We sell model aircraft kits to club pilots and have no aerobatic helicopter in our range. We want a kit for a radio-controlled, collective-pitch, flybarless electric helicopter, to which owners add the power and radio equipment they have.

1. Volume: 2,000 kits a year. Works cost: at most 150 dollars a kit, without the owner's equipment.
2. Main blades come finished in matched pairs: 370 mm overall, 30 g each, root 5 mm thick with a 5 mm hole. Rotor speed is 3,000 rpm; it must be safe at 3,300.
3. Flying mass: at most 1.2 kg.
4. The rotor must carry 60 N in a pull-up, upright or inverted, with at least 10 degrees of collective pitch each way. Hard landings reach the same 60 N.
5. The pilot must be able to land under control after the motor stops.
6. It must accept this equipment:
   - motor 29 x 38 mm, 3.5 mm shaft, two M3 holes 19 mm apart, 1,800 rpm/V, 30 A (50 A in bursts), 660 W;
   - three servos 22.8 x 12 mm, ear holes 29 mm apart, 0.30 N m;
   - one servo 35 x 15 mm, 0.29 N m;
   - speed controller 26 x 46 x 13 mm, gyro unit 24 x 30 x 11 mm, receiver 18 x 26 x 8 mm.
7. Six-cell 22.2 V packs up to 34 x 34 x 120 mm must be changed at the field without tools.
8. It must travel assembled in a case 850 x 180 x 270 mm inside.
9. It flies from damp, dusty grass at 0 to 40 °C.
10. Whatever breaks in a tip-over or a tail strike must be replaceable at home with hand tools.

We are a general mechanical maker. Machining, sheet cutting, presswork, casting, plastics moulding, printing, heat treatment and finishing are available in house or nearby. Fibre laminates we can get only as finished catalogue items.

The designer's answer:

**What the flying asks for**

1. **Blade pull sets the head, not lift.** A 30 g blade with its centre about 0.22 m out, at 3,300 rpm (346 rad/s), pulls 0.030 × 0.22 × 346² = 790 N. I design for 1,000 N. Lift is only 60 N.

2. **A pull-up uses the motor's burst rating.** The disc is 805 mm across, 0.51 m². Ideal power at 60 N is 60^1.5 / √(2 × 1.225 × 0.51) = 416 W, before blade drag and losses; at 30 A the rotor gets only about 500 W (decision 3). The motor gives 5.3 mN m per ampere.

**Getting from 30,000 rpm to 3,000**

3. **One gear stage, 131:13.** On 22.2 V the free rotor speed is 1,800 × 22.2 / 10.08 = 3,965 rpm, so the governor holds 3,000 with a quarter in reserve. Torque at 30 A is 0.159 × 10.08 = 1.6 N m, or about 500 W at the rotor, and 2.7 N m at 50 A. A 15-tooth pinion would give more speed than we need and only 1.4 N m.

4. **Acetal gear, steel pinion.** Module 0.6, helical, 6 mm face. At 50 A the tangential tooth force is 2.67 / 0.0399 = 67 N, and tooth stress is 67 / (6 × 0.6 × 0.45) = 41 MPa. That is high for acetal, so before release the face must be widened, or tooth life worked out for 40 °C and then tested. The gear's bore and teeth are cut after moulding so that it runs true.

5. **A one-way clutch for landing without power.** An 8 x 12 x 12 roller clutch rated 3.15 N m sits in the gear hub, on a hardened sleeve. The tail pulley drive is on the rotor's side of the clutch, so the tail still turns when the motor stops.

**Holding the shaft in a 34 mm wide frame**

6. **Two flat plates with cross pieces.** A moulded two-shell frame would need two tools about 250 mm long. Plates need none. Laminate sheet is not available to us, so they are laser-cut from 1.2 mm 6061-T6, at some cost in mass. The 34 mm between them takes the 29 mm motor. The gyro deck is moulded, 5 mm deep along its sides, and takes two screws from each plate. A deck of 1.2 mm sheet has edges too thin for screws: it would have to be bonded in against rattle, and the bond cut and made again for every bent plate.

7. **Three 6 x 13 x 5 bearings on a 6 mm steel shaft.** The upper two blocks stand 29 mm apart, the spacing of the servo ears, so they also carry the three cyclic servos. Lift goes through the pulley's cross bolt and the clutch sleeve to the middle bearing. A clamp collar on the top bearing takes inverted flight.

**Keeping the blades on**

8. **Thrust bearings in moulded grips.** The pull runs from a shoulder in the grip through a 5 x 10 x 4 thrust bearing, a shim, the outer bearing's inner ring and a washer to an M4 screw in the spindle. The spindle's smallest section is at its tapped end: 1,000 N / 7.0 mm² = 143 MPa from the pull alone. Bending in a 60 N pull-up, the thread's notch and fatigue are still to be worked out before release. Milled aluminium grips would be stronger, but four thousand a year would work against the 150 dollar aim. In PA6-GF30 each tine carries 500 N / (3 × 4.1 mm²) = 41 MPa at the blade bolt, which a spin test with damp grips at 40 °C must confirm.

9. **Blades that fold.** Each blade turns on one shanked M3 bolt, held by friction. With the rotor across the frame both fold to the rear, so the case length is set by the nose and tail.

**Control**

10. **Three servos directly on the swashplate, 120 degrees apart.** A mechanical mixer would add levers and play. Each servo gives 0.30 / 0.014 = 21 N; together they give each grip 32 N on a 21 mm arm, 0.67 N m, against an estimated need of 0.4. A slide of 4.5 mm gives asin(4.5 / 21) = 12 degrees of collective.

**Driving and steering the tail**

11. **A toothed belt through the boom.** A second motor would need a controller that owners lack. A torque shaft needs two bevel pairs, set accurately and exposed to tail strikes. A 4 mm belt on 68 and 16 teeth turns the tail at 12,750 rpm. Its corners sweep a 5.8 mm radius inside a 7.5 mm bore. The large pulley is glass-filled nylon, because plain nylon swells in damp and would leave the belt's pitch.

12. **Tail thrust.** Holding 1.6 N m at 475 mm takes 3.4 N, and I size the structure for 5 N. A 50 A burst asks for 5.6 N, so the tail's pieces must be worked out again for that load, and holding heading at full burst needs a flight test. The boom is 16 x 0.5 mm tube: 5.6 N × 374 mm × 8 / 732 mm⁴ = 23 MPa at the clamp without its braces.

13. **One guide halfway along the pushrod.** The tail servo can push 29 N. A 2 mm steel rod with 386 mm between its balls buckles at about 10 N; with a guide the longer span holds about 37 N.

14. **A fin below the tail disc.** It touches the ground before the tail blades do.

**Battery and wiring**

15. **A sliding, latching tray.** The pack is strapped to a tray that runs in two rails, with a trigger under the nose. A 120 mm pack overhangs the nose by about 34 mm. The power plug lies outside the right plate where two hands can part it, and it is also the isolator. The leads reach the gyro unit under its deck or outside the right plate, clear of gear and belt. There is no fuse; protection rests on the controller's cut-offs.

**Making it, 2,000 a year**

- Plates, fins, swash cap: laser-cut 6061-T6, anodised.
- Blocks, base, deck, rails, grips, tail case, skids, links: injection-moulded nylon, glass-filled where stiffness counts, plain where parts must snap or bend. They need draft, even walls and pilots for thread-forming screws.
- Canopy: two ABS halves bonded over a seam strip.
- Motor mount, head housing, collar, yoke: milled 6061-T6.
- Hubs, balls, bushes: turned. The clutch sleeve is hardened and ground.
- Boom and braces: cut from stock tube and rod.
- Bought: main blades, bearings, clutch, belt, dampers, screws.

**Putting it together**

1. Fit rail, post and tail servo to the right plate; screw on the blocks, the base with the receiver, the shelf with the speed controller, and the motor mount.
2. Add boom clamp, screw on the deck, close with the left plate, add skids.
3. Slide in the boom; build the tail case round shaft, pulley and belt.
4. Pass gear, clutch and front pulley through the plate's window into the belt; insert the main shaft, then the motor from above.
5. Tension the belt by sliding the boom; clamp it and add braces.
6. Fit tail rotor, crank and pushrod, then collar, swashplate, servos, head and blades.
7. Fit the gyro unit, plug in the leads, and add battery and canopy.

For service, a skid comes off with two screws and a blade with one bolt.

**Check against the brief**

- Volume: suits the processes chosen. Cost: not costed; it must be added up against 150 dollars before release. Moulded grips and tool-free plates serve it.
- Blades: fit, with the root in a 5 mm slot and a 4.85 mm bush in the 5 mm hole. Safety at 3,300 rpm: to be spin-tested.
- Mass: estimated 1,050 g against 1,200, with a 205 g pack. The aluminium frame could bring it to about 1,140 g, and the largest pack would add about 130 g and could take it past the limit; to be weighed. By these figures it comes to 1,140 + 130 = 1,270 g, so with the largest pack the target is missed by 70 g. Before release the buyer must choose, once the model has been weighed: a limit of about 1,270 g with that pack, or packs of at most about 205 + 60 = 265 g. The drawing has neither limit yet.
- Rotor load and hard landings of 60 N: to be tested. Collective: met, 12 degrees each way against 10.
- Landing without power: provided for by the clutch; to be flown.
- Equipment: met; every unit has its seat: the motor on slots 19 mm apart, cyclic servos in 23 mm between the blocks, the tail servo in a 36 x 16 mm notch, the rest within the frame's 34 mm.
- Pack size: met, the tray takes 34 x 34 x 120 mm. Change without tools: latch, strap and plug open by hand, but the pack also sticks to a foam pad on the tray and must be peeled off, unless each pack has a tray of its own. The pad must be changed for one that sticks only to the tray.
- Case: met, about 770 x 121 x 237 mm with blades folded, in 850 x 180 x 270.
- Damp, dust, temperature: to be tested. Bearing shields are the only seals.
- Home repair: met for skids, main shaft, spindle and side plates, which are held by screws. Blades have bonded bushes, the boom a bonded rod guide, and grips and tail case pressed bearings, so their spares must be specified with these fitted. The tail shaft carries a pressed pin and flange, so its spare comes with the pulley fitted; that repair is to be tested. The gyro deck is screwed between the plates like the base, so a bent plate comes off without cutting a bond. The deck's 1.6 mm nylon web is softer than aluminium sheet, and a flight must show that it stays quiet.

design.py (build123d, millimetres) builds the pieces and their assembly, and ends with product, the parts list, where each made piece names the folder of its shop programs. Its other words: bodies: what moves as one, the first standing still; joins: how the copies of a body hold; joints: a tree, each at 0 in the pose drawn; flexible: thin and springy; loops: pins that close a linkage; couples: gears, screws, belts and cables; cables: drawn only; order: each copy with the way it comes from, and how far; show: about six seconds of the product at work; beside: lies by the product; yearly: how many are made in a year; spec: the ratings, loads, sizes and flows of such a product; drives: what moves each axis; balances: it walks, flies, swims or balances. Part 1 of 4:

FILE: design.py
"""The main shaft stands on x = y = 0; +y points to the tail and +x to the left side."""
from bisect import bisect
from functools import cache
from itertools import accumulate
from math import acos, atan2, copysign, cos, degrees, dist, hypot, pi, radians, sin, sqrt, tan

from build123d import *


# ---------------------------------------------------------------- fits and fasteners
DRAFT = 1
PRESS, BEARING_PRESS, CLUTCH_PRESS, PLASTIC_PRESS = 0.02, 0.01, 0.03, 0.05  # interference: in metal, of a ball bearing in metal, R6 for the clutch, in plastics
SEAT_STRAIN, GLUE_PLAY = 0.007, 0.03  # of a moulded bearing seat; for retaining compound
LEAD_IN = 0.3
PILOT_D, PILOT_DEPTH, CLEAR_D = 1.6, 5.5, 2.2  # for 2 mm screws
PITCH = {1.6: 0.35, 2: 0.4, 2.5: 0.45, 3: 0.5, 4: 0.7}  # ISO 261 coarse
BOSS_D = 4.8
WALL, WEB = 2, 1.6
# Ball bearings (bore, outside, width)
MAIN_BEARING, TAIL_BEARING, GRIP_BEARING = (6, 13, 5), (4, 9, 4), (5, 10, 4)
SWASH_BEARING, SLIDER_BEARING, TAIL_GRIP_BEARING = (16, 20, 2.5), (5, 8, 2), (3, 6, 2)
PIVOT_BEARING, PIVOT_FLANGE, ARM_BEARING = (2, 6, 3), (7.5, 0.8), (2, 5, 2.3)
MAIN_THRUST, TAIL_THRUST, THRUST_SHIM = (5, 10, 4), (3, 6, 2.8), 0.3
PIVOT_SPACER_D, PIVOT_SPACER_L, BUSH_BORE = 3.2, 1, 2.05

# ---------------------------------------------------------------- ball links, for the 4.75 mm hobby ball
BALL_D, BALL_STAND, BALL_NECK_D, BALL_FLANGE_D, BALL_TOP = 4.75, 4.5, 2.4, 3.8, 1.7
LONG_STUD, SHORT_STUD, STUD_TAP = 5.2, 3.4, 5.8  # for plastics, for aluminium; the long one's tapped depth
BALL_KEY, BALL_KEY_DEPTH, BALL_COVE, BALL_RELIEF = 1.5, 1.6, 1.5, (1.5, 1)
EYE_D, EYE_T, EYE_SEAT_D, EYE_MOUTH_D = 7.4, 3, 4.79, 4.55
END_L, END_D, ROD_D, ROD_GRIP = 15, 3.8, 2, 6
END_TAPS = [((0, END_L, 0), (0, -1, 0), 2, ROD_GRIP + 1, False)]

# ---------------------------------------------------------------- frame; plate points are (y, z) or (y, z, corner radius)
HALF, SHEET = 17, 1.2
OUTSIDE = HALF + SHEET
BOOM_D, BOOM_WALL, BOOM_Z, BOOM_FROM, BOOM_TO = 16, 0.5, 116, 46, 461
BLOCK_T, UPPER_Z, LOWER_Z, FOOT_Z = 6, 153.5, 124.5, 86
BLOCK_FROM, BLOCK_TO, BLOCK_SCREWS, FOOT_SCREWS = -16.5, 41, (-13.5, 31.5), (-5.5, 5.5)
FOOT_HALF = 9
PEG_D, PEG_L, BLOCK_PEG_Y = 2.1, SHEET - 0.1, 37  # moulded pegs locate the blocks in the plates
BLOCK_WINDOW = (9.8, 19, 35.2)  # half width, from, to: the rear link's way
IDLER_X, IDLER_Y = 10, 38
BASE_Z, BASE_T, BASE_FROM, BASE_TO, BASE_SCREWS = 48, 6, -82, 49, (-76, -3, 40)
BASE_OPENING = (-46, 50, 28)  # centre, length, width
SHELF_Z, SHELF_T, SHELF_SCREWS, SHELF_END, SHELF_WINDOW_Y = 97, 5, (-89.5, -55), 3.5, -69
MOUNT_Z, MOUNT_T, MOUNT_SCREWS, MOUNT_END = 114, 5, (-61, -29), 3
CLAMP_STATIONS, CLAMP_SPAN, CLAMP_POST_D, CLAMP_GAP, CLAMP_HOLE_D = (50, 97.5), 10.5, 6, 0.4, 2.7  # the split block round the boom
CLAMP_MOUTH, CLAMP_DOWEL = 0.8, (2, 2)  # the lead-in for the boom; diameter and length of the dowel on each half
DECK_Z, DECK_T, DECK_FROM, DECK_TO, DECK_SCREWS = 134.6, 5, 44, 78, (47.5, 63)
POST_Y, POST_Z, POST_L = 30.5, 132.5, 30
POST_GROOVE = (1.5, 23.5, 27.5)  # radius, from, to: the canopy's grommet
POST_PROFILE = [(0, 0), (2.75, 0), (2.75, 4), (1.75, 20.5), (2.25, 22.5), (2.25, POST_GROOVE[1]), POST_GROOVE[:2], POST_GROOVE[::2], (2, POST_GROOVE[2]), (2, 28.3), (1.2, POST_L), (0, POST_L)]
POST_TAPS = [((0, 0, 0), (0, 0, 1), 2, 5.5, False)]
TAIL_SERVO_AT, TAIL_SERVO_ANGLE, TAIL_NOTCH, SERVO_NUT = (67, 78), 47, (18, 8), (4.6, 9, 4.4)
BRACE_FRONT, BRACE_REAR = (23, 46, BASE_Z), (9.5, 343, 104)
TRAY_NOSE, TRAY_SLOPE = (-146, 90), 25
RAIL_FROM, RAIL_TO, RAIL_W, RAIL_H, RAIL_SCREWS = 7, 92, 6, 5.4, (21.5, 34, 84)
RAIL_RELIEF, GROOVE_DEPTH, GROOVE_H = (49, 79, 2.8), 1.2, 1.9
RAIL_MOUTH, TRAY_LEAD, SEAM = (2.5, 1.1), (4, 1), (21, 0.5, 0.3)  # lead-ins: length, flare; the line across tray and rails: place, width, depth
TRAY_PLAY, TRAY_TOP, TRAY_NOTCH_FROM, TRAY_WELL, TRAY_WINDOW = 0.2, 1.8, 83, (6, 20, 9.2), (19, 39, 7)  # openings: from, to, half width
TRAY_EDGE, TRAY_END = HALF - RAIL_W - TRAY_PLAY, RAIL_TO - WALL - TRAY_PLAY
STOP_T, STOP_H = 3, 8  # two lugs keep the pack 9 mm off the motor
CATCH_AT, CATCH_T, CATCH_H, CATCH_PLAY = 14.5, 2.6, 4.4, 0.4
LATCH_FROM, LATCH_TOP, LATCH_W, LATCH_T, LATCH_BARB, BARB_L = 8.5, 0.3, 10, 2.8, 1.4, 4  # it lets go at about 5 N
TRIGGER_T, TRIGGER_L = 3.6, 7.5
STRAP_AT, STRAP_W, STRAP_T, STRAP_X = 62, 16, 0.8, 7.6
HUB_NOTCH = [(-16.5, 99, 1.5), (-11.5, 90, 1.5), (11.5, 90, 1.5), (16.5, 99, 1.5)]  # lets the gear's hub out through the window
PLATE_FRONT = [(50, 45, 3), (-86, 45, 8), (-124, 61.5, 4), (*TRAY_NOSE, 1.5), (-62, 129.2, 2), (-62, 139, 3), (-18, 157, 6), (-10.5, 157, 2),
               (-10.5, 121, 1.5), (-24.5, 121, 1.5), (-24.5, 109, 1.5), (-42, 109, 1.2), (-42, 99, 1.2), *HUB_NOTCH, (42, 99, 1.2), (42, 109.5, 1.2),
               (27, 109.5, 1.5), (27, 157, 2), (43, 157, 8), (101, 130, 4), (101, 102.5, 4)]
PLATE_WINDOWS = [[(-55, 127, 1.5), (-30, 127, 2), (-30, 142.5, 2.5)],
                 [(-112, 70, 3), (-72, 55.5, 10), (-26, 55.5, 5), (-14, 67, 4), (-36, 80, 8), (-92, 80, 12)]]
TIE_Y, TIE_Z, TIE_SPAN = 53, 94.5, 6
PLATE_TIE_HOLES = [(-47.5, TIE_Z), (-42, TIE_Z), (TIE_Y - TIE_SPAN / 2, TIE_Z), (TIE_Y + TIE_SPAN / 2, TIE_Z), (-2.5, 73.5), (3, 73.5)]
PLATE_PEGS = [(BLOCK_PEG_Y, UPPER_Z), (BLOCK_PEG_Y, LOWER_Z), (0, FOOT_Z), (CLAMP_STATIONS[1], BOOM_Z)]
PLATE_SPARE_HOLES = [(42.5, 143), (94, 99.5)]
PLATE_SLOTS = [((48, 146), 9, 1.6, -30), ((87, 132.5), 4.5, 1.3, 0)]  # centre, length, width, angle

# Skid rows across the leg: x, front and rear edge from the leg's screw, underside, top
SKID_X, SKID_SCREW_X, SKID_TAB_T, RUNNER_H = 48, 7, 3.5, 4.4
SKID_TOP = BASE_Z - BASE_T / 2
LEG_ROWS = [(17, -5.6, 5.6, 41.6, 44.9), (21, -5.8, 6, 39.6, 44.4), (25, -7.5, 5, 34, 41), (35, -14.5, -1.5, 16.6, 23.8), (42, -20, -6.6, 4.4, 11.4),
            (45.2, -24, -6.5, 0.9, 5.3), (48, -28, -4, 0.8, 3.6)]
# Runner rows: y, underside
RUNNER_ROWS = [(-155, 11.4), (-146, 6), (-136, 2.1), (-124, 0.2), (-114, 0), (-60, 0), (0, 0), (58, 0)]

# ---------------------------------------------------------------- main drive
SHAFT_D, SHAFT_FROM, SHAFT_TO, SHAFT_PLAY, SHAFT_CHAMFER = 6, 83, 213.5, 0.01, 0.4
MODULE, HELIX, GEAR_TEETH, PINION_TEETH, PINION_SHIFT, BACKLASH = 0.6, 10, 131, 13, 0.3, 0.08
GEAR_R, PINION_R = (MODULE * n / cos(radians(HELIX)) / 2 for n in (GEAR_TEETH, PINION_TEETH))
MOTOR_Y = -(GEAR_R + PINION_R + PINION_SHIFT * MODULE)
GEAR_Z, GEAR_T, GEAR_WEB, GEAR_RIM_R, GEAR_SPOKES, SPOKE_W, GEAR_WINDOW = 103.5, 6, 3, 37, 8, 6.5, (16, 34)
GEAR_HUB_D, GEAR_FLANGE_D, GEAR_FLANGE_T, GEAR_SCREW_R, GEAR_SCREWS = 20, 30, 3, 12.5, 4  # the clutch's rating needs a bore of at most 0.6 of the hub
CLUTCH, HUB_BUSH_L, HUB_BUSH_BORE = (8, 12, 12), 2, 8.02  # HF0812 drawn-cup roller clutch, 3.15 N m, between two bushes
GEAR_HUB_Z, GEAR_HUB_L, GEAR_HUB_BORE, GEAR_FLOAT = 91.5, CLUTCH[2] + 2 * HUB_BUSH_L, CLUTCH[1] - CLUTCH_PRESS, 0.2
GEAR_SEAT, GEAR_BORE = GEAR_Z - GEAR_WEB / 2 - GEAR_HUB_Z, GEAR_HUB_D + 0.08
TRACK_FROM, TRACK_TO, TRACK_BORE, TRACK_D = GEAR_HUB_Z - GEAR_FLOAT, LOWER_Z - BLOCK_T / 2, SHAFT_D + 0.01, CLUTCH[0] - 0.005  # the clutch's hardened sleeve
GEAR_SCREW_SPOTS = [(GEAR_SCREW_R * cos(2 * pi * k / GEAR_SCREWS), GEAR_SCREW_R * sin(2 * pi * k / GEAR_SCREWS)) for k in range(GEAR_SCREWS)]
GEAR_HUB_TAPS = [((x, y, GEAR_SEAT), (0, 0, -1), 2, GEAR_FLANGE_T, True) for x, y in GEAR_SCREW_SPOTS]
GEAR_HUB_PROFILE = [(GEAR_HUB_BORE / 2, 0), (GEAR_HUB_D / 2 - LEAD_IN, 0), (GEAR_HUB_D / 2, LEAD_IN), (GEAR_HUB_D / 2, GEAR_SEAT - GEAR_FLANGE_T), (GEAR_FLANGE_D / 2, GEAR_SEAT - GEAR_FLANGE_T),
                    (GEAR_FLANGE_D / 2, GEAR_SEAT), (GEAR_HUB_D / 2, GEAR_SEAT), (GEAR_HUB_D / 2, GEAR_HUB_L - LEAD_IN), (GEAR_HUB_D / 2 - LEAD_IN, GEAR_HUB_L),
                    (GEAR_HUB_BORE / 2 + LEAD_IN, GEAR_HUB_L), (GEAR_HUB_BORE / 2, GEAR_HUB_L - LEAD_IN)]
TRACK_FLANGE, LAND_D = (10, 1), 8
MOTOR_D, MOTOR_L, MOTOR_BASE, MOTOR_SHAFT_D, MOTOR_FLAT, MOTOR_HOLES = 29, 38, 7, 3.5, 1.45, 19  # 2222 outrunner
MOTOR_Z = MOUNT_Z + MOUNT_T / 2
PINION_FROM, PINION_TO, PINION_TIP = -4, 3.2, PINION_R + MODULE * (1 + PINION_SHIFT)
PINION_NECK_D, PINION_HUB_D, PINION_HUB_FROM, PINION_HUB_TO = 6.6, 8.5, 8.7, 12.7  # the neck lets the hob run out
PINION_SCREW_Z = (PINION_HUB_FROM + PINION_HUB_TO) / 2
PINION_TAPS = [((PINION_HUB_D / 2, 0, PINION_SCREW_Z), (-1, 0, 0), 2.5, 3.1, True)]
MOUNT_TAPS = [((s * HALF, y - MOTOR_Y, 0), (-s, 0, 0), 2, 5.5, False) for s in (1, -1) for y in MOUNT_SCREWS]
COLLAR_D, COLLAR_T, COLLAR_BOSS, COLLAR_SLIT, COLLAR_SCREW_R, COLLAR_SEAT = 18, 3.8, 0.4, 1.6, 5.5, 3.5
COLLAR_SCREW_Z = COLLAR_BOSS + COLLAR_T / 2
COLLAR_TAPS = [((-COLLAR_SLIT / 2, -COLLAR_SCREW_R, COLLAR_SCREW_Z), (-1, 0, 0), 2, 7, True)]

# Belt drive: 2GT, 4 mm wide
BELT_PITCH, BELT_W, BELT_T, BELT_CORD = 2, 4, 0.6, 0.254
FRONT_TEETH, TAIL_TEETH, PULLEY_FACE = 68, 16, 4.8
BELT_GROOVE, BELT_GROOVE_RADII = [(0.75, 0), (0.6, 0.13), (0.4, 0.59)], (0.15, 1, 0.555)  # the 2GT groove, 0.76 deep: (half width, depth); tip, flank and root
FRONT_R, TAIL_R = (n * BELT_PITCH / 2 / pi - BELT_CORD for n in (FRONT_TEETH, TAIL_TEETH))
PULLEY_FLANGE_R, PULLEY_FLANGE_T, PULLEY_RIM_R, PULLEY_HUB_D, PULLEY_BOLT_Z = 23, 1, 19.2, 13, 110.2
IDLER_R = IDLER_X - TAIL_R - BELT_T
IDLER_TOP = LOWER_Z - BLOCK_T / 2 - PIVOT_SPACER_L - BOOM_Z
IDLER_SEAT_R = (PIVOT_BEARING[1] - BEARING_PRESS) / 2
IDLER_PROFILE = [(IDLER_SEAT_R, -3.2), (5.5, -3.2), (5.5, -PULLEY_FACE / 2), (IDLER_R, -PULLEY_FACE / 2), (IDLER_R, PULLEY_FACE / 2), (5.5, PULLEY_FACE / 2), (5.5, IDLER_TOP), (IDLER_SEAT_R, IDLER_TOP)]

# ---------------------------------------------------------------- swashplate and head
ROTOR_ANGLE = 2
SWASH_Z, SERVO_BALL_R, INNER_BALL_R = 176.5, 31, 17
SWASH_ARMS = (-30, 210, 90)  # left, right, rear
SPHERE_D, SPHERE_W, SPHERE_BORE, SPHERE_PLAY, RACE_D, RACE_W = 10, 6, SHAFT_D + 0.03, 0.06, 14, 4  # the sliding ball and its two races
INNER_D, INNER_ARM_W, INNER_UNDER, INNER_BORE, CAP_T, CAP_SCREW_R = 21, 4.6, -2.2, 11.5, 0.8, 8.7
SWASH_SEAT, SWASH_WEB, SEAT_STOCK = -2.5, 0.8, 0.6
SWASH_FOOT = SWASH_SEAT - 2 * SWASH_BEARING[2] - SWASH_WEB
INNER_BLANK_R = INNER_BALL_R - BALL_STAND + 0.5
INNER_SPIGOT = [(SWASH_BEARING[0] / 2 + dr, z) for dr, z in ((-LEAD_IN, SWASH_FOOT), (-GLUE_PLAY / 2, SWASH_FOOT + LEAD_IN), (-GLUE_PLAY / 2, SWASH_SEAT), (0.6, SWASH_SEAT), (0.6, INNER_UNDER))]
OUTER_D, OUTER_WEB_D, OUTER_SEAT_D = 24.5, 18.6, SWASH_BEARING[1] - PLASTIC_PRESS
OUTER_ARM = [(11, -8.1), (19.5, -7.6, 6), (26.5, -2.3, 1), (26.5, 2.3, 0.8), (22, 2.3, 1.5), (20, -4.5, 2.5), (11, -3.8)]
OUTER_ARM_ROOT, OUTER_ARM_TIP = 10, 4.4
CAP_HOLE_D, CAP_SPOTS = 1.7, [(CAP_SCREW_R * cos(radians(a)), CAP_SCREW_R * sin(radians(a))) for a in (45, 135, 225, 315)]
INNER_BALL_TAPS = [(((INNER_BALL_R - BALL_STAND) * x, (INNER_BALL_R - BALL_STAND) * y, 0), (-x, -y, 0), 2, SHORT_STUD + 0.6, False) for x, y in ((1, 0), (0, 1), (-1, 0), (0, -1))]
INNER_CAP_TAPS = [((x, y, RACE_W / 2), (0, 0, -1), 1.6, 2.75, False) for x, y in CAP_SPOTS]
OUTER_TAPS = [(((SERVO_BALL_R - BALL_STAND) * cos(radians(a)), (SERVO_BALL_R - BALL_STAND) * sin(radians(a)), 0), (-cos(radians(a)), -sin(radians(a)), 0), 2, 6, True) for a in SWASH_ARMS]
GUIDE_PIN_D, GUIDE_PIN_L = 2.8, 11
GUIDE_H, GUIDE_T, GUIDE_FOOT, GUIDE_SLOT = 44.5, 3, (13, 3, 6), (4.5, 40.5, GUIDE_PIN_D + 0.2)

SPINDLE_Z, SPINDLE_D, SPINDLE_CHAMFER, ROTOR_R, BOLT_R = 221, 5, 0.2, 402.5, 44.5
HUB_D, HUB_HALF, HUB_FLAT, HUB_W, HUB_NECK, HUB_FOOT, HUB_DEPTH, HUB_BORE = 12, 14, 5.6, 9.5, 6, 9, 24, 5.6
HUB_SLIT, HUB_SLIT_DEPTH, HUB_BLEND, HUB_BOLT_Z = 1, 8, 5.2, 208.5
DAMPER_D, DAMPER_L, DAMPER_FREE = 9, 5, 5.6  # diameter, seat, free length
FOLLOWER_Y, FOLLOWER_Z = 6, 200
FOLLOWER_L, FOLLOWER_LINK_L = FOLLOWER_Y + INNER_BALL_R, FOLLOWER_Z - SWASH_Z
FOLLOWER_T, FOLLOWER_HUB_D, FOLLOWER_BAR_T = 2 * ARM_BEARING[2] + PIVOT_SPACER_L, 7.6, 3.6
ARM_SEAT_PLAY = 0.1  # under each bearing, so that the pivot's screw clamps only the inner rings and their spacer
BUTTON_PROFILE, BUTTON_DOME = [(1.1, 0), (3, 0), (3, 6.3), (8.5, 6.7), (8.5, 7.5), (2.1, 10.1), (2.1, 5.4), (1.1, 5.4)], 14
# Outward on the spindle: spacer, bearing, the grip's shoulder, thrust bearing, shim, bearing, washer
SHIM_D, SHIM_L, GRIP_SHOULDER, END_WASHER = 7, 1, 3.2, 0.8
INNER_SEAT = HUB_HALF + SHIM_L
THRUST_SEAT = INNER_SEAT + GRIP_BEARING[2] + GRIP_SHOULDER
SPINDLE_HALF = THRUST_SEAT + MAIN_THRUST[2] + THRUST_SHIM + GRIP_BEARING[2]
SPINDLE_TAPS = [((0, 0, s * SPINDLE_HALF), (0, 0, -s), 4, 8.4, False) for s in (1, -1)]
# Grip rows: distance from the shaft, half width, half height, fullness
GRIP_ROWS = [(14.5, 6.4, 6.4, 2), (23, 7, 7, 2.2), (35, 7.2, 7.5, 3), (43, 7.2, 7.6, 3.6), (51.7, 7.2, 7.6, 3.6)]
GRIP_FORK, GRIP_SEAT, GRIP_SEAT_D, ROOT_T = 32, 9.2, 7, 5
GRIP_RIB = (21, 3, 5)  # it rises from here to the bolt's seat: from, width there, width at the seat
BLADE_BUSH, BUSH_PLAY = (3.1, 4.85, 8.4), 0.15  # bonded into the root, it carries the blade's pull out to both tines
PITCH_ARM_R, PITCH_ARM_T = 21, 4.4
PITCH_ARM = [(4, 15), (8, 15, 2), (18.6, 8.5, 2), (18.6, BALL_STAND), (23.4, BALL_STAND), (23.4, 11.5, 3), (8, 25, 6), (4, 26)]
GRIP_TAPS = [((PITCH_ARM_R, BALL_STAND, 0), (0, 1, 0), 2, STUD_TAP, False)]
# Blade rows: distance from the shaft, leading edge, trailing edge, thickness
BLADE_ROWS = [(47, 7.4, -7.2, 4.8), (70, 8, -24, 4.2), (ROTOR_R, 8, -24, 3.4)]
BLADE_ROOT = [(-3.5, 34, 3), (3.5, 34, 3), (7.8, 42, 8), (7.8, 55, 7.5), (-7.8, 55, 7.5), (-7.8, 42, 8)]
BLADE_RAKE, EDGE_LAND = 5, 0.6
BLADE_FOLD, TAIL_BLADE_FOLD = [-118, 96], [-82, 89]  # until the blade meets its grip

# Servos (length, width, depth under the flange, hole spacing, shaft from the middle, horn, top over the flange): 23 mm micro and 35 mm mini
MICRO, MINI = (22.8, 12, 17.5, 29, 5, 14, 9.8), (35, 15, 20, 43, 9, 10, 8.7)
EAR_T, HORN_FROM, HORN_TO, SPLINE_D = 2, 11.5, 14.5, 5
SERVO_SEAT_X = 21
SERVO_Z = (UPPER_Z + LOWER_Z) / 2 + MICRO[4]
SIDE_SERVO_Y, REAR_SERVO_Y = SERVO_BALL_R * sin(radians(SWASH_ARMS[0])) + MICRO[5], SERVO_BALL_R - MICRO[5]
SERVO_LINK_L = hypot(SERVO_SEAT_X + HORN_FROM - BALL_STAND - SERVO_BALL_R * cos(radians(SWASH_ARMS[0])), SWASH_Z - SERVO_Z)
PITCH_ROD_L = hypot(PITCH_ARM_R - INNER_BALL_R, SPINDLE_Z - SWASH_Z) - 2 * (END_L - ROD_GRIP)
REAR_ROD_L = SWASH_Z - SERVO_Z - 2 * (END_L - ROD_GRIP)

# ---------------------------------------------------------------- tail
TAIL_Y, TAIL_X, TAIL_ANGLE, TAIL_ROTOR_R, TAIL_BOLT_R = 475, -37, 34, 80, 18
TAIL_SHAFT_D, TAIL_SHAFT_FROM, TAIL_SHAFT_TO, TAIL_GROOVE = 4, TAIL_X - 4.5, 9.5, (3.4, 3.2)
CASE_HALF, CASE_R, CASE_FROM, CASE_SEAT, CASE_LUG_X, CASE_REAR_LUG, CASE_LUG_H, CASE_GAP = 10, 12.5, -36, 5, -25.5, 14, 7.5, 0.3
CASE_RECESS, SPOT_FACE_D = (11.5, 16.5, 0.8), 4.4  # the ring round the bearing: inside, outside, depth
BOOM_KEY_AT, BOOM_KEY_D = TAIL_Y + CASE_LUG_X - BOOM_FROM, CLEAR_D  # the middle screw of the fin keys the case to the boom
CASE_LUGS = [(CASE_LUG_X, CLAMP_SPAN), (CASE_LUG_X, -CLAMP_SPAN), (CASE_REAR_LUG, 0)]
TAIL_PIN_D, TAIL_FLANGE_D, TAIL_FLANGE_T, TAIL_PULLEY_HUB_D = 1, 13, 0.9, 5.6
TAIL_FLANGE_BORE = TAIL_SHAFT_D - SHAFT_PLAY - PRESS
TAIL_FLANGE_PROFILE = [(TAIL_PULLEY_HUB_D / 2, CASE_SEAT), (TAIL_PULLEY_HUB_D / 2, PULLEY_FACE / 2 + TAIL_FLANGE_T), (TAIL_FLANGE_D / 2, PULLEY_FACE / 2 + TAIL_FLANGE_T), (TAIL_FLANGE_D / 2, PULLEY_FACE / 2)]
# The tail spindles carry the same stack as the main one
TAIL_HUB_D, TAIL_HUB_HALF, TAIL_SEAT, TAIL_SHOULDER, TAIL_WASHER, TAIL_SPINDLE_D = 9, 3, 3.4, 1.6, 0.3, 3
TAIL_END_PLAY = 0.2  # between the hub and each grip's inner bearing, so that the spindle's screw can't clamp the balls
TAIL_HUB_STEP = TAIL_SEAT - TAIL_END_PLAY
TAIL_THRUST_SEAT = TAIL_SEAT + TAIL_GRIP_BEARING[2] + TAIL_SHOULDER
TAIL_SPINDLE_END = TAIL_THRUST_SEAT + TAIL_THRUST[2] + THRUST_SHIM + TAIL_GRIP_BEARING[2]
TAIL_HUB_PROFILE = [(TAIL_HUB_D / 2, TAIL_HUB_HALF - 0.8), (TAIL_HUB_D / 2 - 0.8, TAIL_HUB_HALF), (2, TAIL_HUB_HALF), (2, TAIL_HUB_STEP), ((TAIL_SPINDLE_D - SHAFT_PLAY) / 2, TAIL_HUB_STEP),
                    ((TAIL_SPINDLE_D - SHAFT_PLAY) / 2, TAIL_SPINDLE_END), (0, TAIL_SPINDLE_END)]
TAIL_HUB_TAPS = [((0, 0, s * TAIL_SPINDLE_END), (0, 0, -s), 2, 5.4, False) for s in (1, -1)]
TAIL_HUB_SET = [((TAIL_HUB_D / 2, 0, 0), (-1, 0, 0), 2.5, 3, True)]
TAIL_GRIP_ROWS = [(3.3, 4.1, 4.1, 2), (9, 4.2, 4.2, 2), (14, 4.5, 4.6, 2.8), (17, 4.6, 4.8, 3.2), (22.6, 4.6, 4.8, 3.2)]
TAIL_FORK, TAIL_GRIP_SEAT, TAIL_ROOT_T = 12.8, 5.4, 3.5
TAIL_BLADE_BUSH = (BUSH_BORE, 3.15, 5)
TAIL_ARM_R, TAIL_BALL_Y, TAIL_LINK_L = 8, 4.5, 11.5
TAIL_ARM = [(2.5, 8), (4.5, 9), (10.2, 9), (10.2, 14.2, 0.6), (5.8, 14.2, 0.6), (5.2, 12.4), (2.5, 12.4)]
TAIL_GRIP_TAPS = [((TAIL_ARM_R, TAIL_BALL_Y + BALL_STAND, 0), (0, 1, 0), 2, LONG_STUD, True)]
TAIL_BLADE_ROWS = [(20.5, 4, -3.6, 2.8), (33, 6, -11.5, 1.8), (TAIL_ROTOR_R, 6, -11.5, 1.3)]
TAIL_BLADE_ROOT = [(-4.3, 13.7, 4), (4.3, 13.7, 4), (4.3, 25.5, 4), (-4.3, 25.5, 4)]
YOKE_T, YOKE_W, YOKE_HUB_D, YOKE_BOSS, YOKE_LAND, BUSH_D = 4, 5.8, 8, 3, 0.4, 3
BUSH_L = EYE_T + 0.2
YOKE_X = TAIL_X + TAIL_LINK_L
YOKE_TAPS = [((s * TAIL_ARM_R, s * YOKE_W / 2, 0), (0, -s, 0), 2, YOKE_W, True) for s in (1, -1)]
RING_WEB, RING_WEB_D, RING_D, RING_SEAT_D = 1, 6.8, 13, SLIDER_BEARING[1] - BEARING_PRESS
RING_GROOVE = (10, 2.05)  # for the crank's pins: diameter, width
RING_W = 2 * SLIDER_BEARING[2] + RING_WEB
RING_X = YOKE_X + YOKE_T / 2 + YOKE_BOSS + RING_W / 2
SLEEVE_L, SLEEVE_BORE, SLEEVE_FLANGE_D, SLEEVE_FLANGE_T = YOKE_T + YOKE_BOSS + RING_W, TAIL_SHAFT_D + 0.03, 6, 0.5
SLEEVE_PROFILE = [(SLEEVE_BORE / 2, -SLEEVE_FLANGE_T), (SLEEVE_FLANGE_D / 2, -SLEEVE_FLANGE_T), (SLEEVE_FLANGE_D / 2, 0), (SLIDER_BEARING[0] / 2, 0),
                  (SLIDER_BEARING[0] / 2, SLEEVE_L - 0.2), (SLIDER_BEARING[0] / 2 - 0.15, SLEEVE_L), (SLEEVE_BORE / 2, SLEEVE_L)]
# The bell crank forks the slider ring above and below, and turns on a lug at the height of the shaft
FORK_L, FORK_GAP, FORK_T, FORK_TIP_D, FORK_TOP = 16, 6.8, PIVOT_BEARING[2] - PIVOT_FLANGE[1], 6, 11
FORK_WAIST = [(-1.1, 12.5, 3), (-1.1, 5.5, 3)]  # clears the turning links at full pitch
CRANK_Y, CRANK_HUB_D, CRANK_WEB = TAIL_Y - FORK_L + 0.4, 9.6, (4, 4.3, 7.7)  # the web ahead of the pivot: half width, from, to
CRANK_ARM, CRANK_ARM_Z, CRANK_ARM_T = 18, -18.2, 4  # the rod's arm passes under the case
CRANK_LUG, CRANK_LAND = 4.4, 0.6
DOG_SCREW = (3, 6, 2, 1.5)  # ISO 4028: thread, length, diameter and length of the dog
CRANK_TAPS = [((CRANK_ARM, 0, CRANK_ARM_Z), (0, 0, 1), 2, CRANK_ARM_T, True), *(((0, FORK_L, s * FORK_TOP), (0, 0, -s), DOG_SCREW[0], FORK_TOP - FORK_GAP, True) for s in (1, -1))]
RING_WALL, FIN_CLAMP_W, FIN_CLAMP_LUG, FIN_SEAT, FIN_SCREW_X = 1.8, 6, 2.8, 10.4, 7.5
ROD_GUIDE_Y, ROD_GUIDE_W, ROD_GUIDE_HOLE, ROD_GUIDE_FOOT = 258, 4, 3.4, 3
BRACE_D, BRACE_END_D, BRACE_END_L, BRACE_GRIP, BRACE_EYE_D, BRACE_EYE_T = 3, 4.8, 21, 9, 6, 3
BRACE_SPAN = dist(BRACE_FRONT, BRACE_REAR)
BRACE_L = BRACE_SPAN - 2 * (BRACE_END_L - BRACE_GRIP)
BRACE_SKEW = degrees(atan2(BRACE_FRONT[0] - BRACE_REAR[0], dist(BRACE_FRONT[1:], BRACE_REAR[1:])))
BRACE_SPACER_D, BRACE_SPACER_L = 5, BRACE_FRONT[0] - BRACE_EYE_T / 2 - OUTSIDE
# Fin points: upright fin (y, z); one half of the level fin (x, y from its screws)
FIN = [(420, 116, 3), (456, 146.5, 4), (475.5, 146, 1), (461, 118, 12), (462, 108, 20), (502, 23, 3), (489, 22, 3)]
FIN_WINDOWS = [[(456, 138, 1.1), (465, 137.5, 1.1), (468.5, 143, 1.1), (461, 143, 1.5)], [(448, 131, 1.1), (461, 130.5, 1.2), (463, 135, 1.1), (453.5, 135.5, 1.5)],
               [(436, 102, 1.5), (447, 87.5, 2), (466.5, 87.5, 1.5), (459.5, 102, 2)], [(450.5, 83.5, 1.5), (483, 41, 1.5), (487.5, 41.5, 1.5), (468, 83.5, 2)]]
LEVEL_FIN = [(0, -17, 3), (25.5, 3, 1.5), (22, 12.5, 2), (4, 6.5, 1.2), (0, 3.5, 1.2)]
LEVEL_FIN_WINDOW = [(12, -3.5, 1.1), (22.5, 4, 1.1), (20.2, 9.5, 1.1), (12, 6.5, 1.1)]

CANOPY_X, CANOPY_WALL, CANOPY_FULL = -97, 1.2, 2.4
CANOPY_NOSE = (9, "dome")
CANOPY_ROWS = [(-181, 55, 75, 9), (-160, 35, 87, 19.5), (-140, 19, 97, 28.5), (-115, 7, 107, 36.5), (-85, 0, 116, 42),
               (-50, 0, 121, 46), (-10, 4, 122, 49), (20, 10, 119, 49), (67, 23, 109, 42.5), (77, 26, 106.5, 41)]
CANOPY_REAR_CUT = [(-85, -10), (-78, 12, 12), (-60, 36, 30), (15, 56, 30), (73, 61, 10), (74, 78, 14), (62, 96, 30), (60, 125), (90, 125), (90, -10)]
CANOPY_TOP_CUT = [(-18, 130), (-7, 113, 20), (8, 106.5, 30), (36, 106, 10), (48, 108.5, 10), (72, 103), (82, 103), (82, 130)]
GROMMET_AT, GROMMET_HOLE, GROMMET_D = (64, 70), 5, 8  # on the posts the canopy sits 6 degrees nose down and clears the longest pack
TONGUE_FOOT, TONGUE_TIP, TONGUE_T, STRIP_W, STRIP_T, BOND_LINE = (-100, -95, -90, -85), (-51, 0.3), 2.5, 6, 1.8, 0.1
STRIP_GATE = (CANOPY_ROWS[0][0] + 1.8, (CANOPY_ROWS[0][1] + CANOPY_ROWS[0][2]) / 2)  # a flat keeps the gate's mark out of the bond
STRIP_ENDS = [(TONGUE_FOOT[2], -20), (TONGUE_FOOT[2], 60), (CANOPY_TOP_CUT[0][0], 60), (CANOPY_TOP_CUT[0][0], 140), (10, 140), (10, -20)]

# ---------------------------------------------------------------- electrics (width, length, height)
BATTERY, TAPE_T, BATTERY_PAD = (33, 75, 34), 1, (13, 40)  # the tray takes packs up to 34 x 34 x 120, which overhang its nose
BATTERY_AT = TRAY_END - STOP_T - BATTERY[1]
ESC, ESC_Y, ESC_TAPES = (26, 46, 13), -72, (-84, -57)
GYRO, GYRO_Y = (24, 30, 11), 61
RECEIVER, RECEIVER_Y = (18, 26, 8), 18
XT60, MR60, LEAD_PLUG, PLUG_IN, PLUG_PITCH = (15.6, 16, 8), (20.5, 15, 8), (2.6, 14, 8), 7, 3.4
XT60_NOSE, POWER_SOCKET_AT = (13.6, 6), (-24.5, -100, 78)  # the mated pair lies outside the right plate
POWER_WAYS, LEAD_WAYS = (3.6, [(-3.6, 0), (3.6, 0)]), (1.5, [(0, -2.54), (0, 0), (0, 2.54)])  # diameter and places of the contacts
PHASE_WAYS = (3.4, [(-6, 0), (0, 0), (6, 0)])
TIE_W, TIE_T, TIE_REACH = 2, 0.9, 5.4


# ================================================================ modelling aids
X, Y, Z = Vector(1, 0, 0), Vector(0, 1, 0), Vector(0, 0, 1)
UP = (Align.CENTER, Align.CENTER, Align.MIN)


def place(origin, z=Z, x=None):
    return Location(Plane(Vector(origin), x_dir=x, z_dir=z))


def spot(location, *point):
    return (location * Pos(*point)).position


def axis_of(location, direction=Z):
    return spot(location, direction) - location.position


def outline(corners):
    """A flat face through corners (x, y) or (x, y, radius)."""
    with BuildSketch() as sketch:
        Polygon(*[c[:2] for c in corners], align=None)
        for x, y, radius in (c for c in corners if len(c) > 2):
            fillet(sketch.vertices().sort_by_distance((x, y, 0))[0], radius)
    return sketch.sketch


def oblong(x0, x1, y0, y1, *radius):
    return outline([(x0, y0, *radius), (x1, y0, *radius), (x1, y1, *radius), (x0, y1, *radius)])


def turn(profile, mode=Mode.ADD):
    """Revolves corners (r, z) about Z."""
    revolve(Plane.XZ * outline(profile), Axis.Z, mode=mode)


def rod(start, along, d, length, mode=Mode.ADD, draft=0):
    """A round post from start; with draft it narrows toward its end."""
    with Locations(place(start, along)):
        if draft:
            Cone(d / 2, d / 2 - length * tan(radians(draft)), length, align=UP, mode=mode)
        else:
            Cylinder(d / 2, length, align=UP, mode=mode)


def bore(start, along, d, length, draft=0):
    rod(start, along, d, length, Mode.SUBTRACT, draft)


def seat(start, along, d, depth):
    """A bore with a lead-in at its mouth."""
    with Locations(place(start, along)):
        Cylinder(d / 2, depth, align=UP, mode=Mode.SUBTRACT)
        Cone(d / 2 + LEAD_IN, d / 2 - LEAD_IN, 2 * LEAD_IN, align=UP, mode=Mode.SUBTRACT)


def tight(d):
    """The moulded seat for a bearing of diameter d."""
    return round(d * (1 - SEAT_STRAIN), 2)


def drilled(start, along, d, depth):
    """A blind hole that ends in the point of a 118 degree drill."""
    bore(start, along, d, depth)
    with Locations(place(Vector(start) + Vector(along) * depth, along)):
        Cone(d / 2, 0, drill_point(d), align=UP, mode=Mode.SUBTRACT)


def drill_point(d):
    return d / 2 / tan(radians(59))


def core_depth(size, depth):
    return depth + 2 * PITCH[size]


def tap(holes):
    """Tapped holes (mouth, direction, size, depth of thread, through)."""
    for start, along, size, depth, through in holes:
        bore(Vector(start) - Vector(along) * 0.1, along, size, depth + 0.1)
        if not through:
            drilled(start, along, size - PITCH[size], core_depth(size, depth))


def side_pilots(stations, half=HALF):
    """Pilot holes (mouth, direction, depth) from both side plates."""
    return [((s * half, y, 0), (-s, 0, 0), PILOT_DEPTH) for s in (1, -1) for y in stations]


def pilots(holes):
    for start, along, depth in holes:
        bore(start, along, PILOT_D, depth)


def bosses(holes):
    for start, along, depth in holes:
        rod(start, along, BOSS_D, depth + 1.2)


def ribbed_plate(front, rear, height):
    """A rim round a web that lies in the parting, as wide as the frame."""
    extrude(oblong(-HALF, HALF, front, rear, 1), height / 2, both=True)
    for s in (1, -1):
        extrude(Pos(0, 0, s * WEB / 2) * oblong(WALL - HALF, HALF - WALL, front + WALL, rear - WALL, 0.5), height, dir=(0, 0, s), mode=Mode.SUBTRACT)


def eye(at=(0, 0, 0)):
    """The socket that snaps over a link ball; it is eased with a ball-link sizer until it runs free."""
    with Locations(at):
        Cylinder(EYE_D / 2, EYE_T)
        Sphere(EYE_SEAT_D / 2, rotation=(0, 0, 90), mode=Mode.SUBTRACT)
        Cylinder(EYE_MOUTH_D / 2, 2 * EYE_T, mode=Mode.SUBTRACT)


def peg(start, along, d=PEG_D, length=PEG_L):
    rod(start, along, d, length - LEAD_IN)
    rod(Vector(start) + Vector(along) * (length - LEAD_IN), along, d, LEAD_IN, draft=45)


def belt_wheel(r, teeth):
    """The section of a 2GT pulley, with a groove on +X."""
    tip, flank, root = BELT_GROOVE_RADII
    polar = [(r - depth, -u / (r - depth)) for u, depth in BELT_GROOVE]
    polar += [(q, -a) for q, a in reversed(polar)] + [(r, polar[0][1] + 2 * pi / teeth)]
    corners = [(q * cos(a), q * sin(a)) for q, a in polar]
    with BuildLine() as pitch:
        for start, end, radius in zip(corners, corners[1:], (-tip, flank, root, flank, -tip, -r)):
            RadiusArc(start, end, radius)
    return Face(Wire([edge.rotate(Axis.Z, 360 * k / teeth) for k in range(teeth) for edge in pitch.edges()]))


def section(x, y0, y1, z0, z1, n, mid, slope, side):
    """The outline across X at x; n is 2 for an ellipse and 6 for nearly square. Both halves lean in from mid by slope."""
    y, half, edges = (y0 + y1) / 2, (y1 - y0) / 2, []
    for high in (z1 - mid, z0 - mid):
        lean = min(slope * abs(high), 0.6 * half)
        turns = [k * pi / 400 for k in range(401)]
        rise = [abs(sin(t)) ** (2 / n) if 0 < k < 400 else 0 for k, t in enumerate(turns)]
        fine = [(x, y + (half - lean * r) * copysign(abs(cos(t)) ** (2 / n), cos(t)), mid + high * r) for t, r in zip(turns, rise)]
        run = [0, *accumulate(dist(a, b) for a, b in zip(fine, fine[1:]))]
        spots = [(bisect(run, s := run[-1] * k / 12) - 1, s) for k in range(1, 12)]
        between = [Vector(fine[i]) + (Vector(fine[i + 1]) - Vector(fine[i])) * ((s - run[i]) / (run[i + 1] - run[i])) for i, s in spots]
        ways = [Vector(0, -lean, way * high).normalized() * (run[-1] / 12) for way in (1, -1)]
        edges.append(Edge.make_spline([Vector(fine[0]), *between, Vector(fine[-1])], ways, parameters=list(range(13)), scale=False))
    return Wire([edges[side < 0], Edge.make_line((x, y0, mid), (x, y1, mid))] if side else edges)


def closing(end, neighbour, depth, how):
    """Rows that close an end over depth, as a "dome" or as a barrel about "z"."""
    rows = []
    for f in (0.12, 0.2, 0.3, 0.4, 0.5, 0.6, 0.7, 0.8, 0.87, 0.93, 0.97, 0.99, 1):
        share = depth * (1 - sqrt(1 - f * f)) / (neighbour[0] - end[0])
        x, y0, y1, z0, z1, n, mid = (a + (b - a) * share for a, b in zip(end, neighbour))
        y, fz = (y0 + y1) / 2, f if how == "dome" else 1 - (1 - f) ** 4 * 1.3
        rows.append((x, y + (y0 - y) * f, y + (y1 - y) * f, mid + (z0 - mid) * fz, mid + (z1 - mid) * fz, n, mid))
    return rows


def evened(rows, count):
    """Rows at even steps, on curves through the given ones that never overshoot."""
    steps = [hypot(b[0] - a[0], max(abs(v - u) for u, v in zip(a[1:5], b[1:5]))) for a, b in zip(rows, rows[1:])]
    rates = [[(v - u) / h for u, v in zip(a, b)] for a, b, h in zip(rows, rows[1:], steps)]
    slopes = [rates[0], *([2 * p * q / (p + q) if p * q > 0 else 0 for p, q in zip(a, b)] for a, b in zip(rates, rates[1:])), rates[-1]]
    out = []
    for i in range(count):
        s, k = i * sum(steps) / (count - 1), 0
        while k < len(steps) - 1 and s > steps[k]:
            s, k = s - steps[k], k + 1
        t, h = s / steps[k], steps[k]
        out.append([(1 + 2 * t) * (1 - t) ** 2 * a + t * (1 - t) ** 2 * h * p + t * t * (3 - 2 * t) * b + t * t * (t - 1) * h * q
                    for a, b, p, q in zip(rows[k], rows[k + 1], slopes[k], slopes[k + 1])])
    return out


def laid(rows, wall=0, start=None, end=None, count=20):
    """All rows (x, y0, y1, z0, z1, n, mid) of a body, or of the room in it, with its ends closed."""
    rows = [(*r, (r[3] + r[4]) / 2) for r in rows]
    if wall:
        near = [(rows[max(k - 1, 0)], rows[min(k + 1, len(rows) - 1)]) for k in range(len(rows))]
        rows = [(r[0], *(r[i] + wall * hypot(1, (b[i] - a[i]) / (b[0] - a[0])) * (1 if i % 2 else -1) for i in range(1, 5)), *r[5:]) for r, (a, b) in zip(rows, near)]
    for way, how in ((1, start), (-1, end)):
        first, rest = (rows[0], rows[1:]) if way > 0 else (rows[-1], rows[-2::-1])
        first = (first[0] + way * (wall if how else -bool(wall)), *first[1:])
        rows = ((closing(first, rest[0], way * max(how[0] - wall, 1), how[1]) if how else [first]) + rest)[::way]
    return evened(rows, count)


def flowing(rows, wall=0, start=None, end=None, side=0, count=20, at=Plane.XY):
    """A smooth, drafted solid along X through rows (x, y0, y1, z0, z1, n). With wall: the room inside. With side: one half."""
    rows = [(*r[:6], r[6] - side * bool(wall)) for r in laid(rows, wall, start, end, count)]
    near = [(rows[max(k - 1, 0)], rows[min(k + 1, len(rows) - 1)]) for k in range(len(rows))]
    steep = [min(hypot(1, max(abs(b[1] - a[1]), abs(b[2] - a[2])) / (b[0] - a[0])), 4) for a, b in near]
    return Solid.make_loft([at * section(*r, tan(radians(1.5 * DRAFT)) * s, side) for r, s in zip(rows, steep)])


ALONG_Y = Plane((0, 0, 0), x_dir=Y, z_dir=Z)


def grip_body(rows):
    return flowing([(y, -w, w, -h, h, n) for y, w, h, n in rows], end=(rows[-1][1], "z"), at=ALONG_Y)


def aerofoil(y, lead, trail, thickness):
    """A symmetric four-digit NACA section across Y, with a land on its trailing edge."""
    def half(u):
        return 5 * (thickness - 0.3 * EDGE_LAND) * (0.2969 * sqrt(u) - 0.126 * u - 0.3516 * u ** 2 + 0.2843 * u ** 3 - 0.1036 * u ** 4) + u * EDGE_LAND / 2
    roots = [k / 10 for k in range(11)]
    skins = [Edge.make_spline([Vector(lead + (trail - lead) * t * t, y, s * half(t * t)) for t in roots], parameters=roots) for s in (1, -1)]
    return Face(Wire([*skins, Edge.make_line((trail, y, EDGE_LAND / 2), (trail, y, -EDGE_LAND / 2))]))


def toothed(teeth, shift, hand, z0, z1):
    """A helical involute gear from z0 to z1; hand is +1 for a right hand. A tooth lies on +X at z = 0."""
    r = MODULE * teeth / cos(radians(HELIX)) / 2
    pressure = atan2(tan(radians(20)), cos(radians(HELIX)))
    base, tip, root = r * cos(pressure), r + MODULE * (1 + shift), r - MODULE * (1.25 - shift)

    def half_angle(radius):
        roll = acos(min(base / radius, 1))
        return (pi / 2 + 2 * shift * tan(radians(20))) / teeth - BACKLASH / 2 / r + tan(pressure) - pressure - tan(roll) + roll
    radii = [root, tip] if teeth > 60 else [root, base, r, (r + tip) / 2, tip]
    flank = [(q, -half_angle(q)) for q in radii] + [(q, half_angle(q)) for q in reversed(radii)]
    twist = hand * tan(radians(HELIX)) / r
    turned = [2 * pi * k / teeth + twist * z0 for k in range(teeth)]
    end = Face(Wire.make_polygon([(q * cos(a + b), q * sin(a + b), z0) for a in turned for q, b in flank]))
    return Solid.extrude_linear_with_rotation(end, (0, 0, z0), Z * (z1 - z0), degrees(twist * (z1 - z0)))


def tail_servo_spot(along, across):
    c, s = cos(radians(TAIL_SERVO_ANGLE)), sin(radians(TAIL_SERVO_ANGLE))
    return TAIL_SERVO_AT[0] + along * c - across * s, TAIL_SERVO_AT[1] + along * s + across * c


# The tray's frame: Y up the slope from the nose, Z out of its top, which is flush with the plates' edges.
TRAY = Pos(0, *TRAY_NOSE) * Rot(TRAY_SLOPE, 0, 0)
TAIL_SERVO_HOLES = [tail_servo_spot(s * MINI[3] / 2, 0) for s in (1, -1)]
CROSS_SCREWS = {"upper block": [(y, UPPER_Z) for y in BLOCK_SCREWS], "lower block": [(y, LOWER_Z) for y in BLOCK_SCREWS], "foot block": [(y, FOOT_Z) for y in FOOT_SCREWS],
                "base": [(y, BASE_Z) for y in BASE_SCREWS], "shelf": [(y, SHELF_Z) for y in SHELF_SCREWS], "deck": [(y, DECK_Z) for y in DECK_SCREWS]}
PLATE_SCREWS = [at for spots in CROSS_SCREWS.values() for at in spots]
RAIL_HOLES, MOUNT_HOLES = [tuple(spot(TRAY, 0, s, -RAIL_H / 2))[1:] for s in RAIL_SCREWS], [(y, MOUNT_Z) for y in MOUNT_SCREWS]
CLAMP_BOLTS = [(y, BOOM_Z + s * CLAMP_SPAN) for y in CLAMP_STATIONS for s in (1, -1)]
PLATE_HOLES = {CLEAR_D: [*PLATE_SCREWS, *RAIL_HOLES, *MOUNT_HOLES, *TAIL_SERVO_HOLES, *PLATE_PEGS, *PLATE_SPARE_HOLES, (POST_Y, POST_Z), BRACE_FRONT[1:]],
               CLAMP_HOLE_D: [*CLAMP_BOLTS, *PLATE_TIE_HOLES]}
FIN_HOLES = [(TAIL_Y + CASE_LUG_X, BOOM_Z + s * CLAMP_SPAN) for s in (1, 0, -1)]
TAIL_HORN_BALL = Vector(HORN_TO + BALL_STAND - OUTSIDE - EAR_T, *tail_servo_spot(MINI[4], 0)) + Z * MINI[5]
CRANK_BALL = Vector(RING_X + CRANK_ARM, CRANK_Y, BOOM_Z + CRANK_ARM_Z - BALL_STAND)
TAIL_ROD_L = (CRANK_BALL - TAIL_HORN_BALL).length - 2 * (END_L - ROD_GRIP)

ROD_AT_GUIDE = TAIL_HORN_BALL + (CRANK_BALL - TAIL_HORN_BALL) * ((ROD_GUIDE_Y - TAIL_HORN_BALL.Y) / (CRANK_Y - TAIL_HORN_BALL.Y))
ROD_GUIDE_DROP = round(hypot(ROD_AT_GUIDE.X, BOOM_Z - ROD_AT_GUIDE.Z) + 0.2, 1)
SHAFT_HOLES = [(PULLEY_BOLT_Z, X), (HUB_BOLT_Z, Y)]
BLOCK_PILOTS = side_pilots((*BLOCK_SCREWS, REAR_SERVO_Y)) + side_pilots((SIDE_SERVO_Y,), SERVO_SEAT_X)
FOOT_PILOTS, SHELF_PILOTS, BASE_PILOTS = side_pilots(FOOT_SCREWS), side_pilots(SHELF_SCREWS), side_pilots((*BASE_SCREWS, BRACE_FRONT[1]))
DECK_PILOTS = side_pilots(DECK_SCREWS)
FOLLOWER_LINK_PILOTS = [((HUB_W / 2, FOLLOWER_LINK_L, 0), (-1, 0, 0), 7.25)]
FIN_CLAMP_PILOTS = [((s * FIN_SCREW_X, FIN_SEAT, 0), (0, -1, 0), 5.3) for s in (1, -1)]
CRANK_BORES = [((CRANK_Y - TAIL_Y, s * FORK_GAP, RING_X), (0, -s, 0), FORK_GAP) for s in (1, -1)]


# ================================================================ frame
def make_side_plate():
    long, deep = TAIL_NOTCH
    notch = [(*tail_servo_spot(a * long, b * deep), 1.2) for a, b in ((1, -1), (1, 1), (-1, 1), (-1, -1))]
    with BuildPart() as plate:
        with BuildSketch():
            add(outline(PLATE_FRONT + notch))
            for window in PLATE_WINDOWS:
                add(outline(window), mode=Mode.SUBTRACT)
            for centre, length, width, angle in PLATE_SLOTS:
                with Locations(centre):
                    SlotOverall(length, width, rotation=angle, mode=Mode.SUBTRACT)
            for d, holes in PLATE_HOLES.items():
                with Locations(*holes):
                    Circle(d / 2, mode=Mode.SUBTRACT)
        extrude(amount=SHEET)
    return plate.part


def make_gyro_deck():
    """A web with a rim along each plate; it is open below at both ends, where the leads pass."""
    with BuildPart() as deck:
        extrude(oblong(-HALF, HALF, DECK_FROM, DECK_TO, 1), DECK_T / 2, both=True)
        extrude(Pos(0, 0, DECK_T / 2 - WEB) * oblong(WALL - HALF, HALF - WALL, DECK_FROM - 1, DECK_TO + 1), -DECK_T, taper=-DRAFT, mode=Mode.SUBTRACT)
        for start, along, depth in DECK_PILOTS:
            with Locations(Vector(start) + Vector(along) * (depth + 1.2) / 2):
                Box(depth + 1.2, BOSS_D - 0.6, DECK_T)
        pilots(DECK_PILOTS)
    return deck.part


def main_bearing_seat():
    _, outside, width = MAIN_BEARING
    Cylinder(outside / 2 + WALL, BLOCK_T)
    seat((0, 0, BLOCK_T / 2), -Z, tight(outside), width)
    bore((0, 0, BLOCK_T / 2), -Z, outside - 2.5, BLOCK_T)


def make_bearing_block():
    """Carries a main bearing, one ear of each cyclic servo, and the guide or the belt idlers."""
    half, front, rear = BLOCK_WINDOW
    with BuildPart() as block:
        ribbed_plate(BLOCK_FROM, BLOCK_TO, BLOCK_T)
        extrude(oblong(-half - WALL, half + WALL, front - WALL, BLOCK_TO - 1), BLOCK_T / 2, both=True)
        extrude(oblong(-WALL / 2, WALL / 2, BLOCK_FROM + 1, front), BLOCK_T / 2, both=True)
        extrude(oblong(1 - HALF, HALF - 1, SIDE_SERVO_Y - WALL / 2, SIDE_SERVO_Y + WALL / 2), BLOCK_T / 2, both=True)
        extrude(oblong(-half, half, front, rear, 1.5), BLOCK_T, both=True, mode=Mode.SUBTRACT)
        for s in (1, -1):
            extrude(Pos(0, 0, s * WEB / 2) * oblong(BOSS_D / 2 + 1 - IDLER_X, IDLER_X - BOSS_D / 2 - 1, rear + WALL, BLOCK_TO - WALL), BLOCK_T, dir=(0, 0, s), mode=Mode.SUBTRACT)
        bosses(BLOCK_PILOTS)
        with Locations((IDLER_X, IDLER_Y), (-IDLER_X, IDLER_Y)):
            Cylinder(BOSS_D / 2 + 0.2, BLOCK_T)
            Cylinder(PILOT_D / 2, BLOCK_T, mode=Mode.SUBTRACT)
        main_bearing_seat()
        pilots(BLOCK_PILOTS)
        for s in (1, -1):
            peg((s * HALF, BLOCK_PEG_Y, 0), X * s)
    return block.part


def make_foot_block():
    # Third main bearing
    with BuildPart() as block:
        ribbed_plate(-FOOT_HALF, FOOT_HALF, BLOCK_T)
        bosses(FOOT_PILOTS)
        main_bearing_seat()
        pilots(FOOT_PILOTS)
        for s in (1, -1):
            peg((s * HALF, 0, 0), X * s)
    return block.part


def make_base():
    middle, length, width = BASE_OPENING
    with BuildPart() as base:
        ribbed_plate(BASE_FROM, BASE_TO, BASE_T)
        extrude(oblong(-width / 2, width / 2, middle - length / 2, middle + length / 2, width / 2 - 1), BASE_T, both=True, mode=Mode.SUBTRACT)
        bosses(BASE_PILOTS)
        with Locations(*[(s * SKID_SCREW_X, y) for s in (1, -1) for y in BASE_SCREWS[::2]]):
            Cylinder(BOSS_D / 2 + 0.3, BASE_T)
            Cylinder(PILOT_D / 2, BASE_T, mode=Mode.SUBTRACT)
        pilots(BASE_PILOTS)
    return base.part


def make_shelf():
    # The controller hangs under it
    front, rear = SHELF_SCREWS[0] - SHELF_END, SHELF_SCREWS[1] + SHELF_END
    with BuildPart() as shelf:
        extrude(oblong(-HALF, HALF, front, rear, 1), SHELF_T / 2, both=True)
        extrude(Pos(0, 0, WEB - SHELF_T / 2) * oblong(WALL - HALF, HALF - WALL, front + WALL, rear - WALL, 1), SHELF_T, taper=-DRAFT, mode=Mode.SUBTRACT)
        for start, along, depth in SHELF_PILOTS:
            with Locations(Vector(start) + Vector(along) * (depth + 1.2) / 2):
                Box(depth + 1.2, BOSS_D - 0.6, SHELF_T)
        extrude(oblong(-MR60[0] / 2 - 1, MR60[0] / 2 + 1, SHELF_WINDOW_Y - 5, SHELF_WINDOW_Y + 5, 1.5), SHELF_T, both=True, mode=Mode.SUBTRACT)
        pilots(SHELF_PILOTS)
    return shelf.part


def make_left_rail():
    """Lies along Y with its back, z = 0, on the plate; the tray runs in the groove in its face, and latches behind its arm."""
    (start, end, depth), (lead, flare), (seam, seam_w, seam_depth) = RAIL_RELIEF, RAIL_MOUTH, SEAM
    groove = [(GROOVE_H / 2 + flare, RAIL_FROM), (GROOVE_H / 2, RAIL_FROM + lead), (GROOVE_H / 2, RAIL_TO - WALL)]
    arm = oblong(-RAIL_H / 2 - TRAY_PLAY - CATCH_H, -RAIL_H / 2 - TRAY_PLAY, CATCH_AT - CATCH_T, CATCH_AT)
    with BuildPart() as rail:
        extrude(oblong(-RAIL_H / 2, RAIL_H / 2, RAIL_FROM, RAIL_TO), RAIL_W)
        extrude(oblong(-RAIL_H / 2 - TRAY_PLAY - CATCH_H, -RAIL_H / 2, CATCH_AT - CATCH_T, CATCH_AT + 3), RAIL_W - 2)
        extrude(arm, HALF - LATCH_W / 2 - CATCH_PLAY, taper=0.55)
        extrude(oblong(-RAIL_H, RAIL_H, start, end), depth, mode=Mode.SUBTRACT)
        extrude(Pos(0, 0, RAIL_W - GROOVE_DEPTH) * outline(groove + [(-x, y) for x, y in reversed(groove)]), RAIL_W, dir=Z, mode=Mode.SUBTRACT)
        extrude(oblong(RAIL_H / 2 - seam_depth, RAIL_H, seam - seam_w / 2, seam + seam_w / 2), RAIL_W, mode=Mode.SUBTRACT)
        for front, rear in ((RAIL_FROM - 1, RAIL_SCREWS[0]), RAIL_SCREWS[:2], (RAIL_SCREWS[1], start + 1.5), (RAIL_SCREWS[2] - 0.5, RAIL_TO + 1.5)):
            extrude(oblong(1.4 - RAIL_H / 2, RAIL_H / 2 - 1.4, front + 2.8, rear - 2.8, 1), depth, mode=Mode.SUBTRACT)
        pilots([((0, y, 0), Z, RAIL_W) for y in RAIL_SCREWS])
    return rail.part


def make_right_rail():
    with BuildPart() as rail:
        add(mirror(make_left_rail(), Plane.YZ, mode=Mode.PRIVATE))
    return rail.part
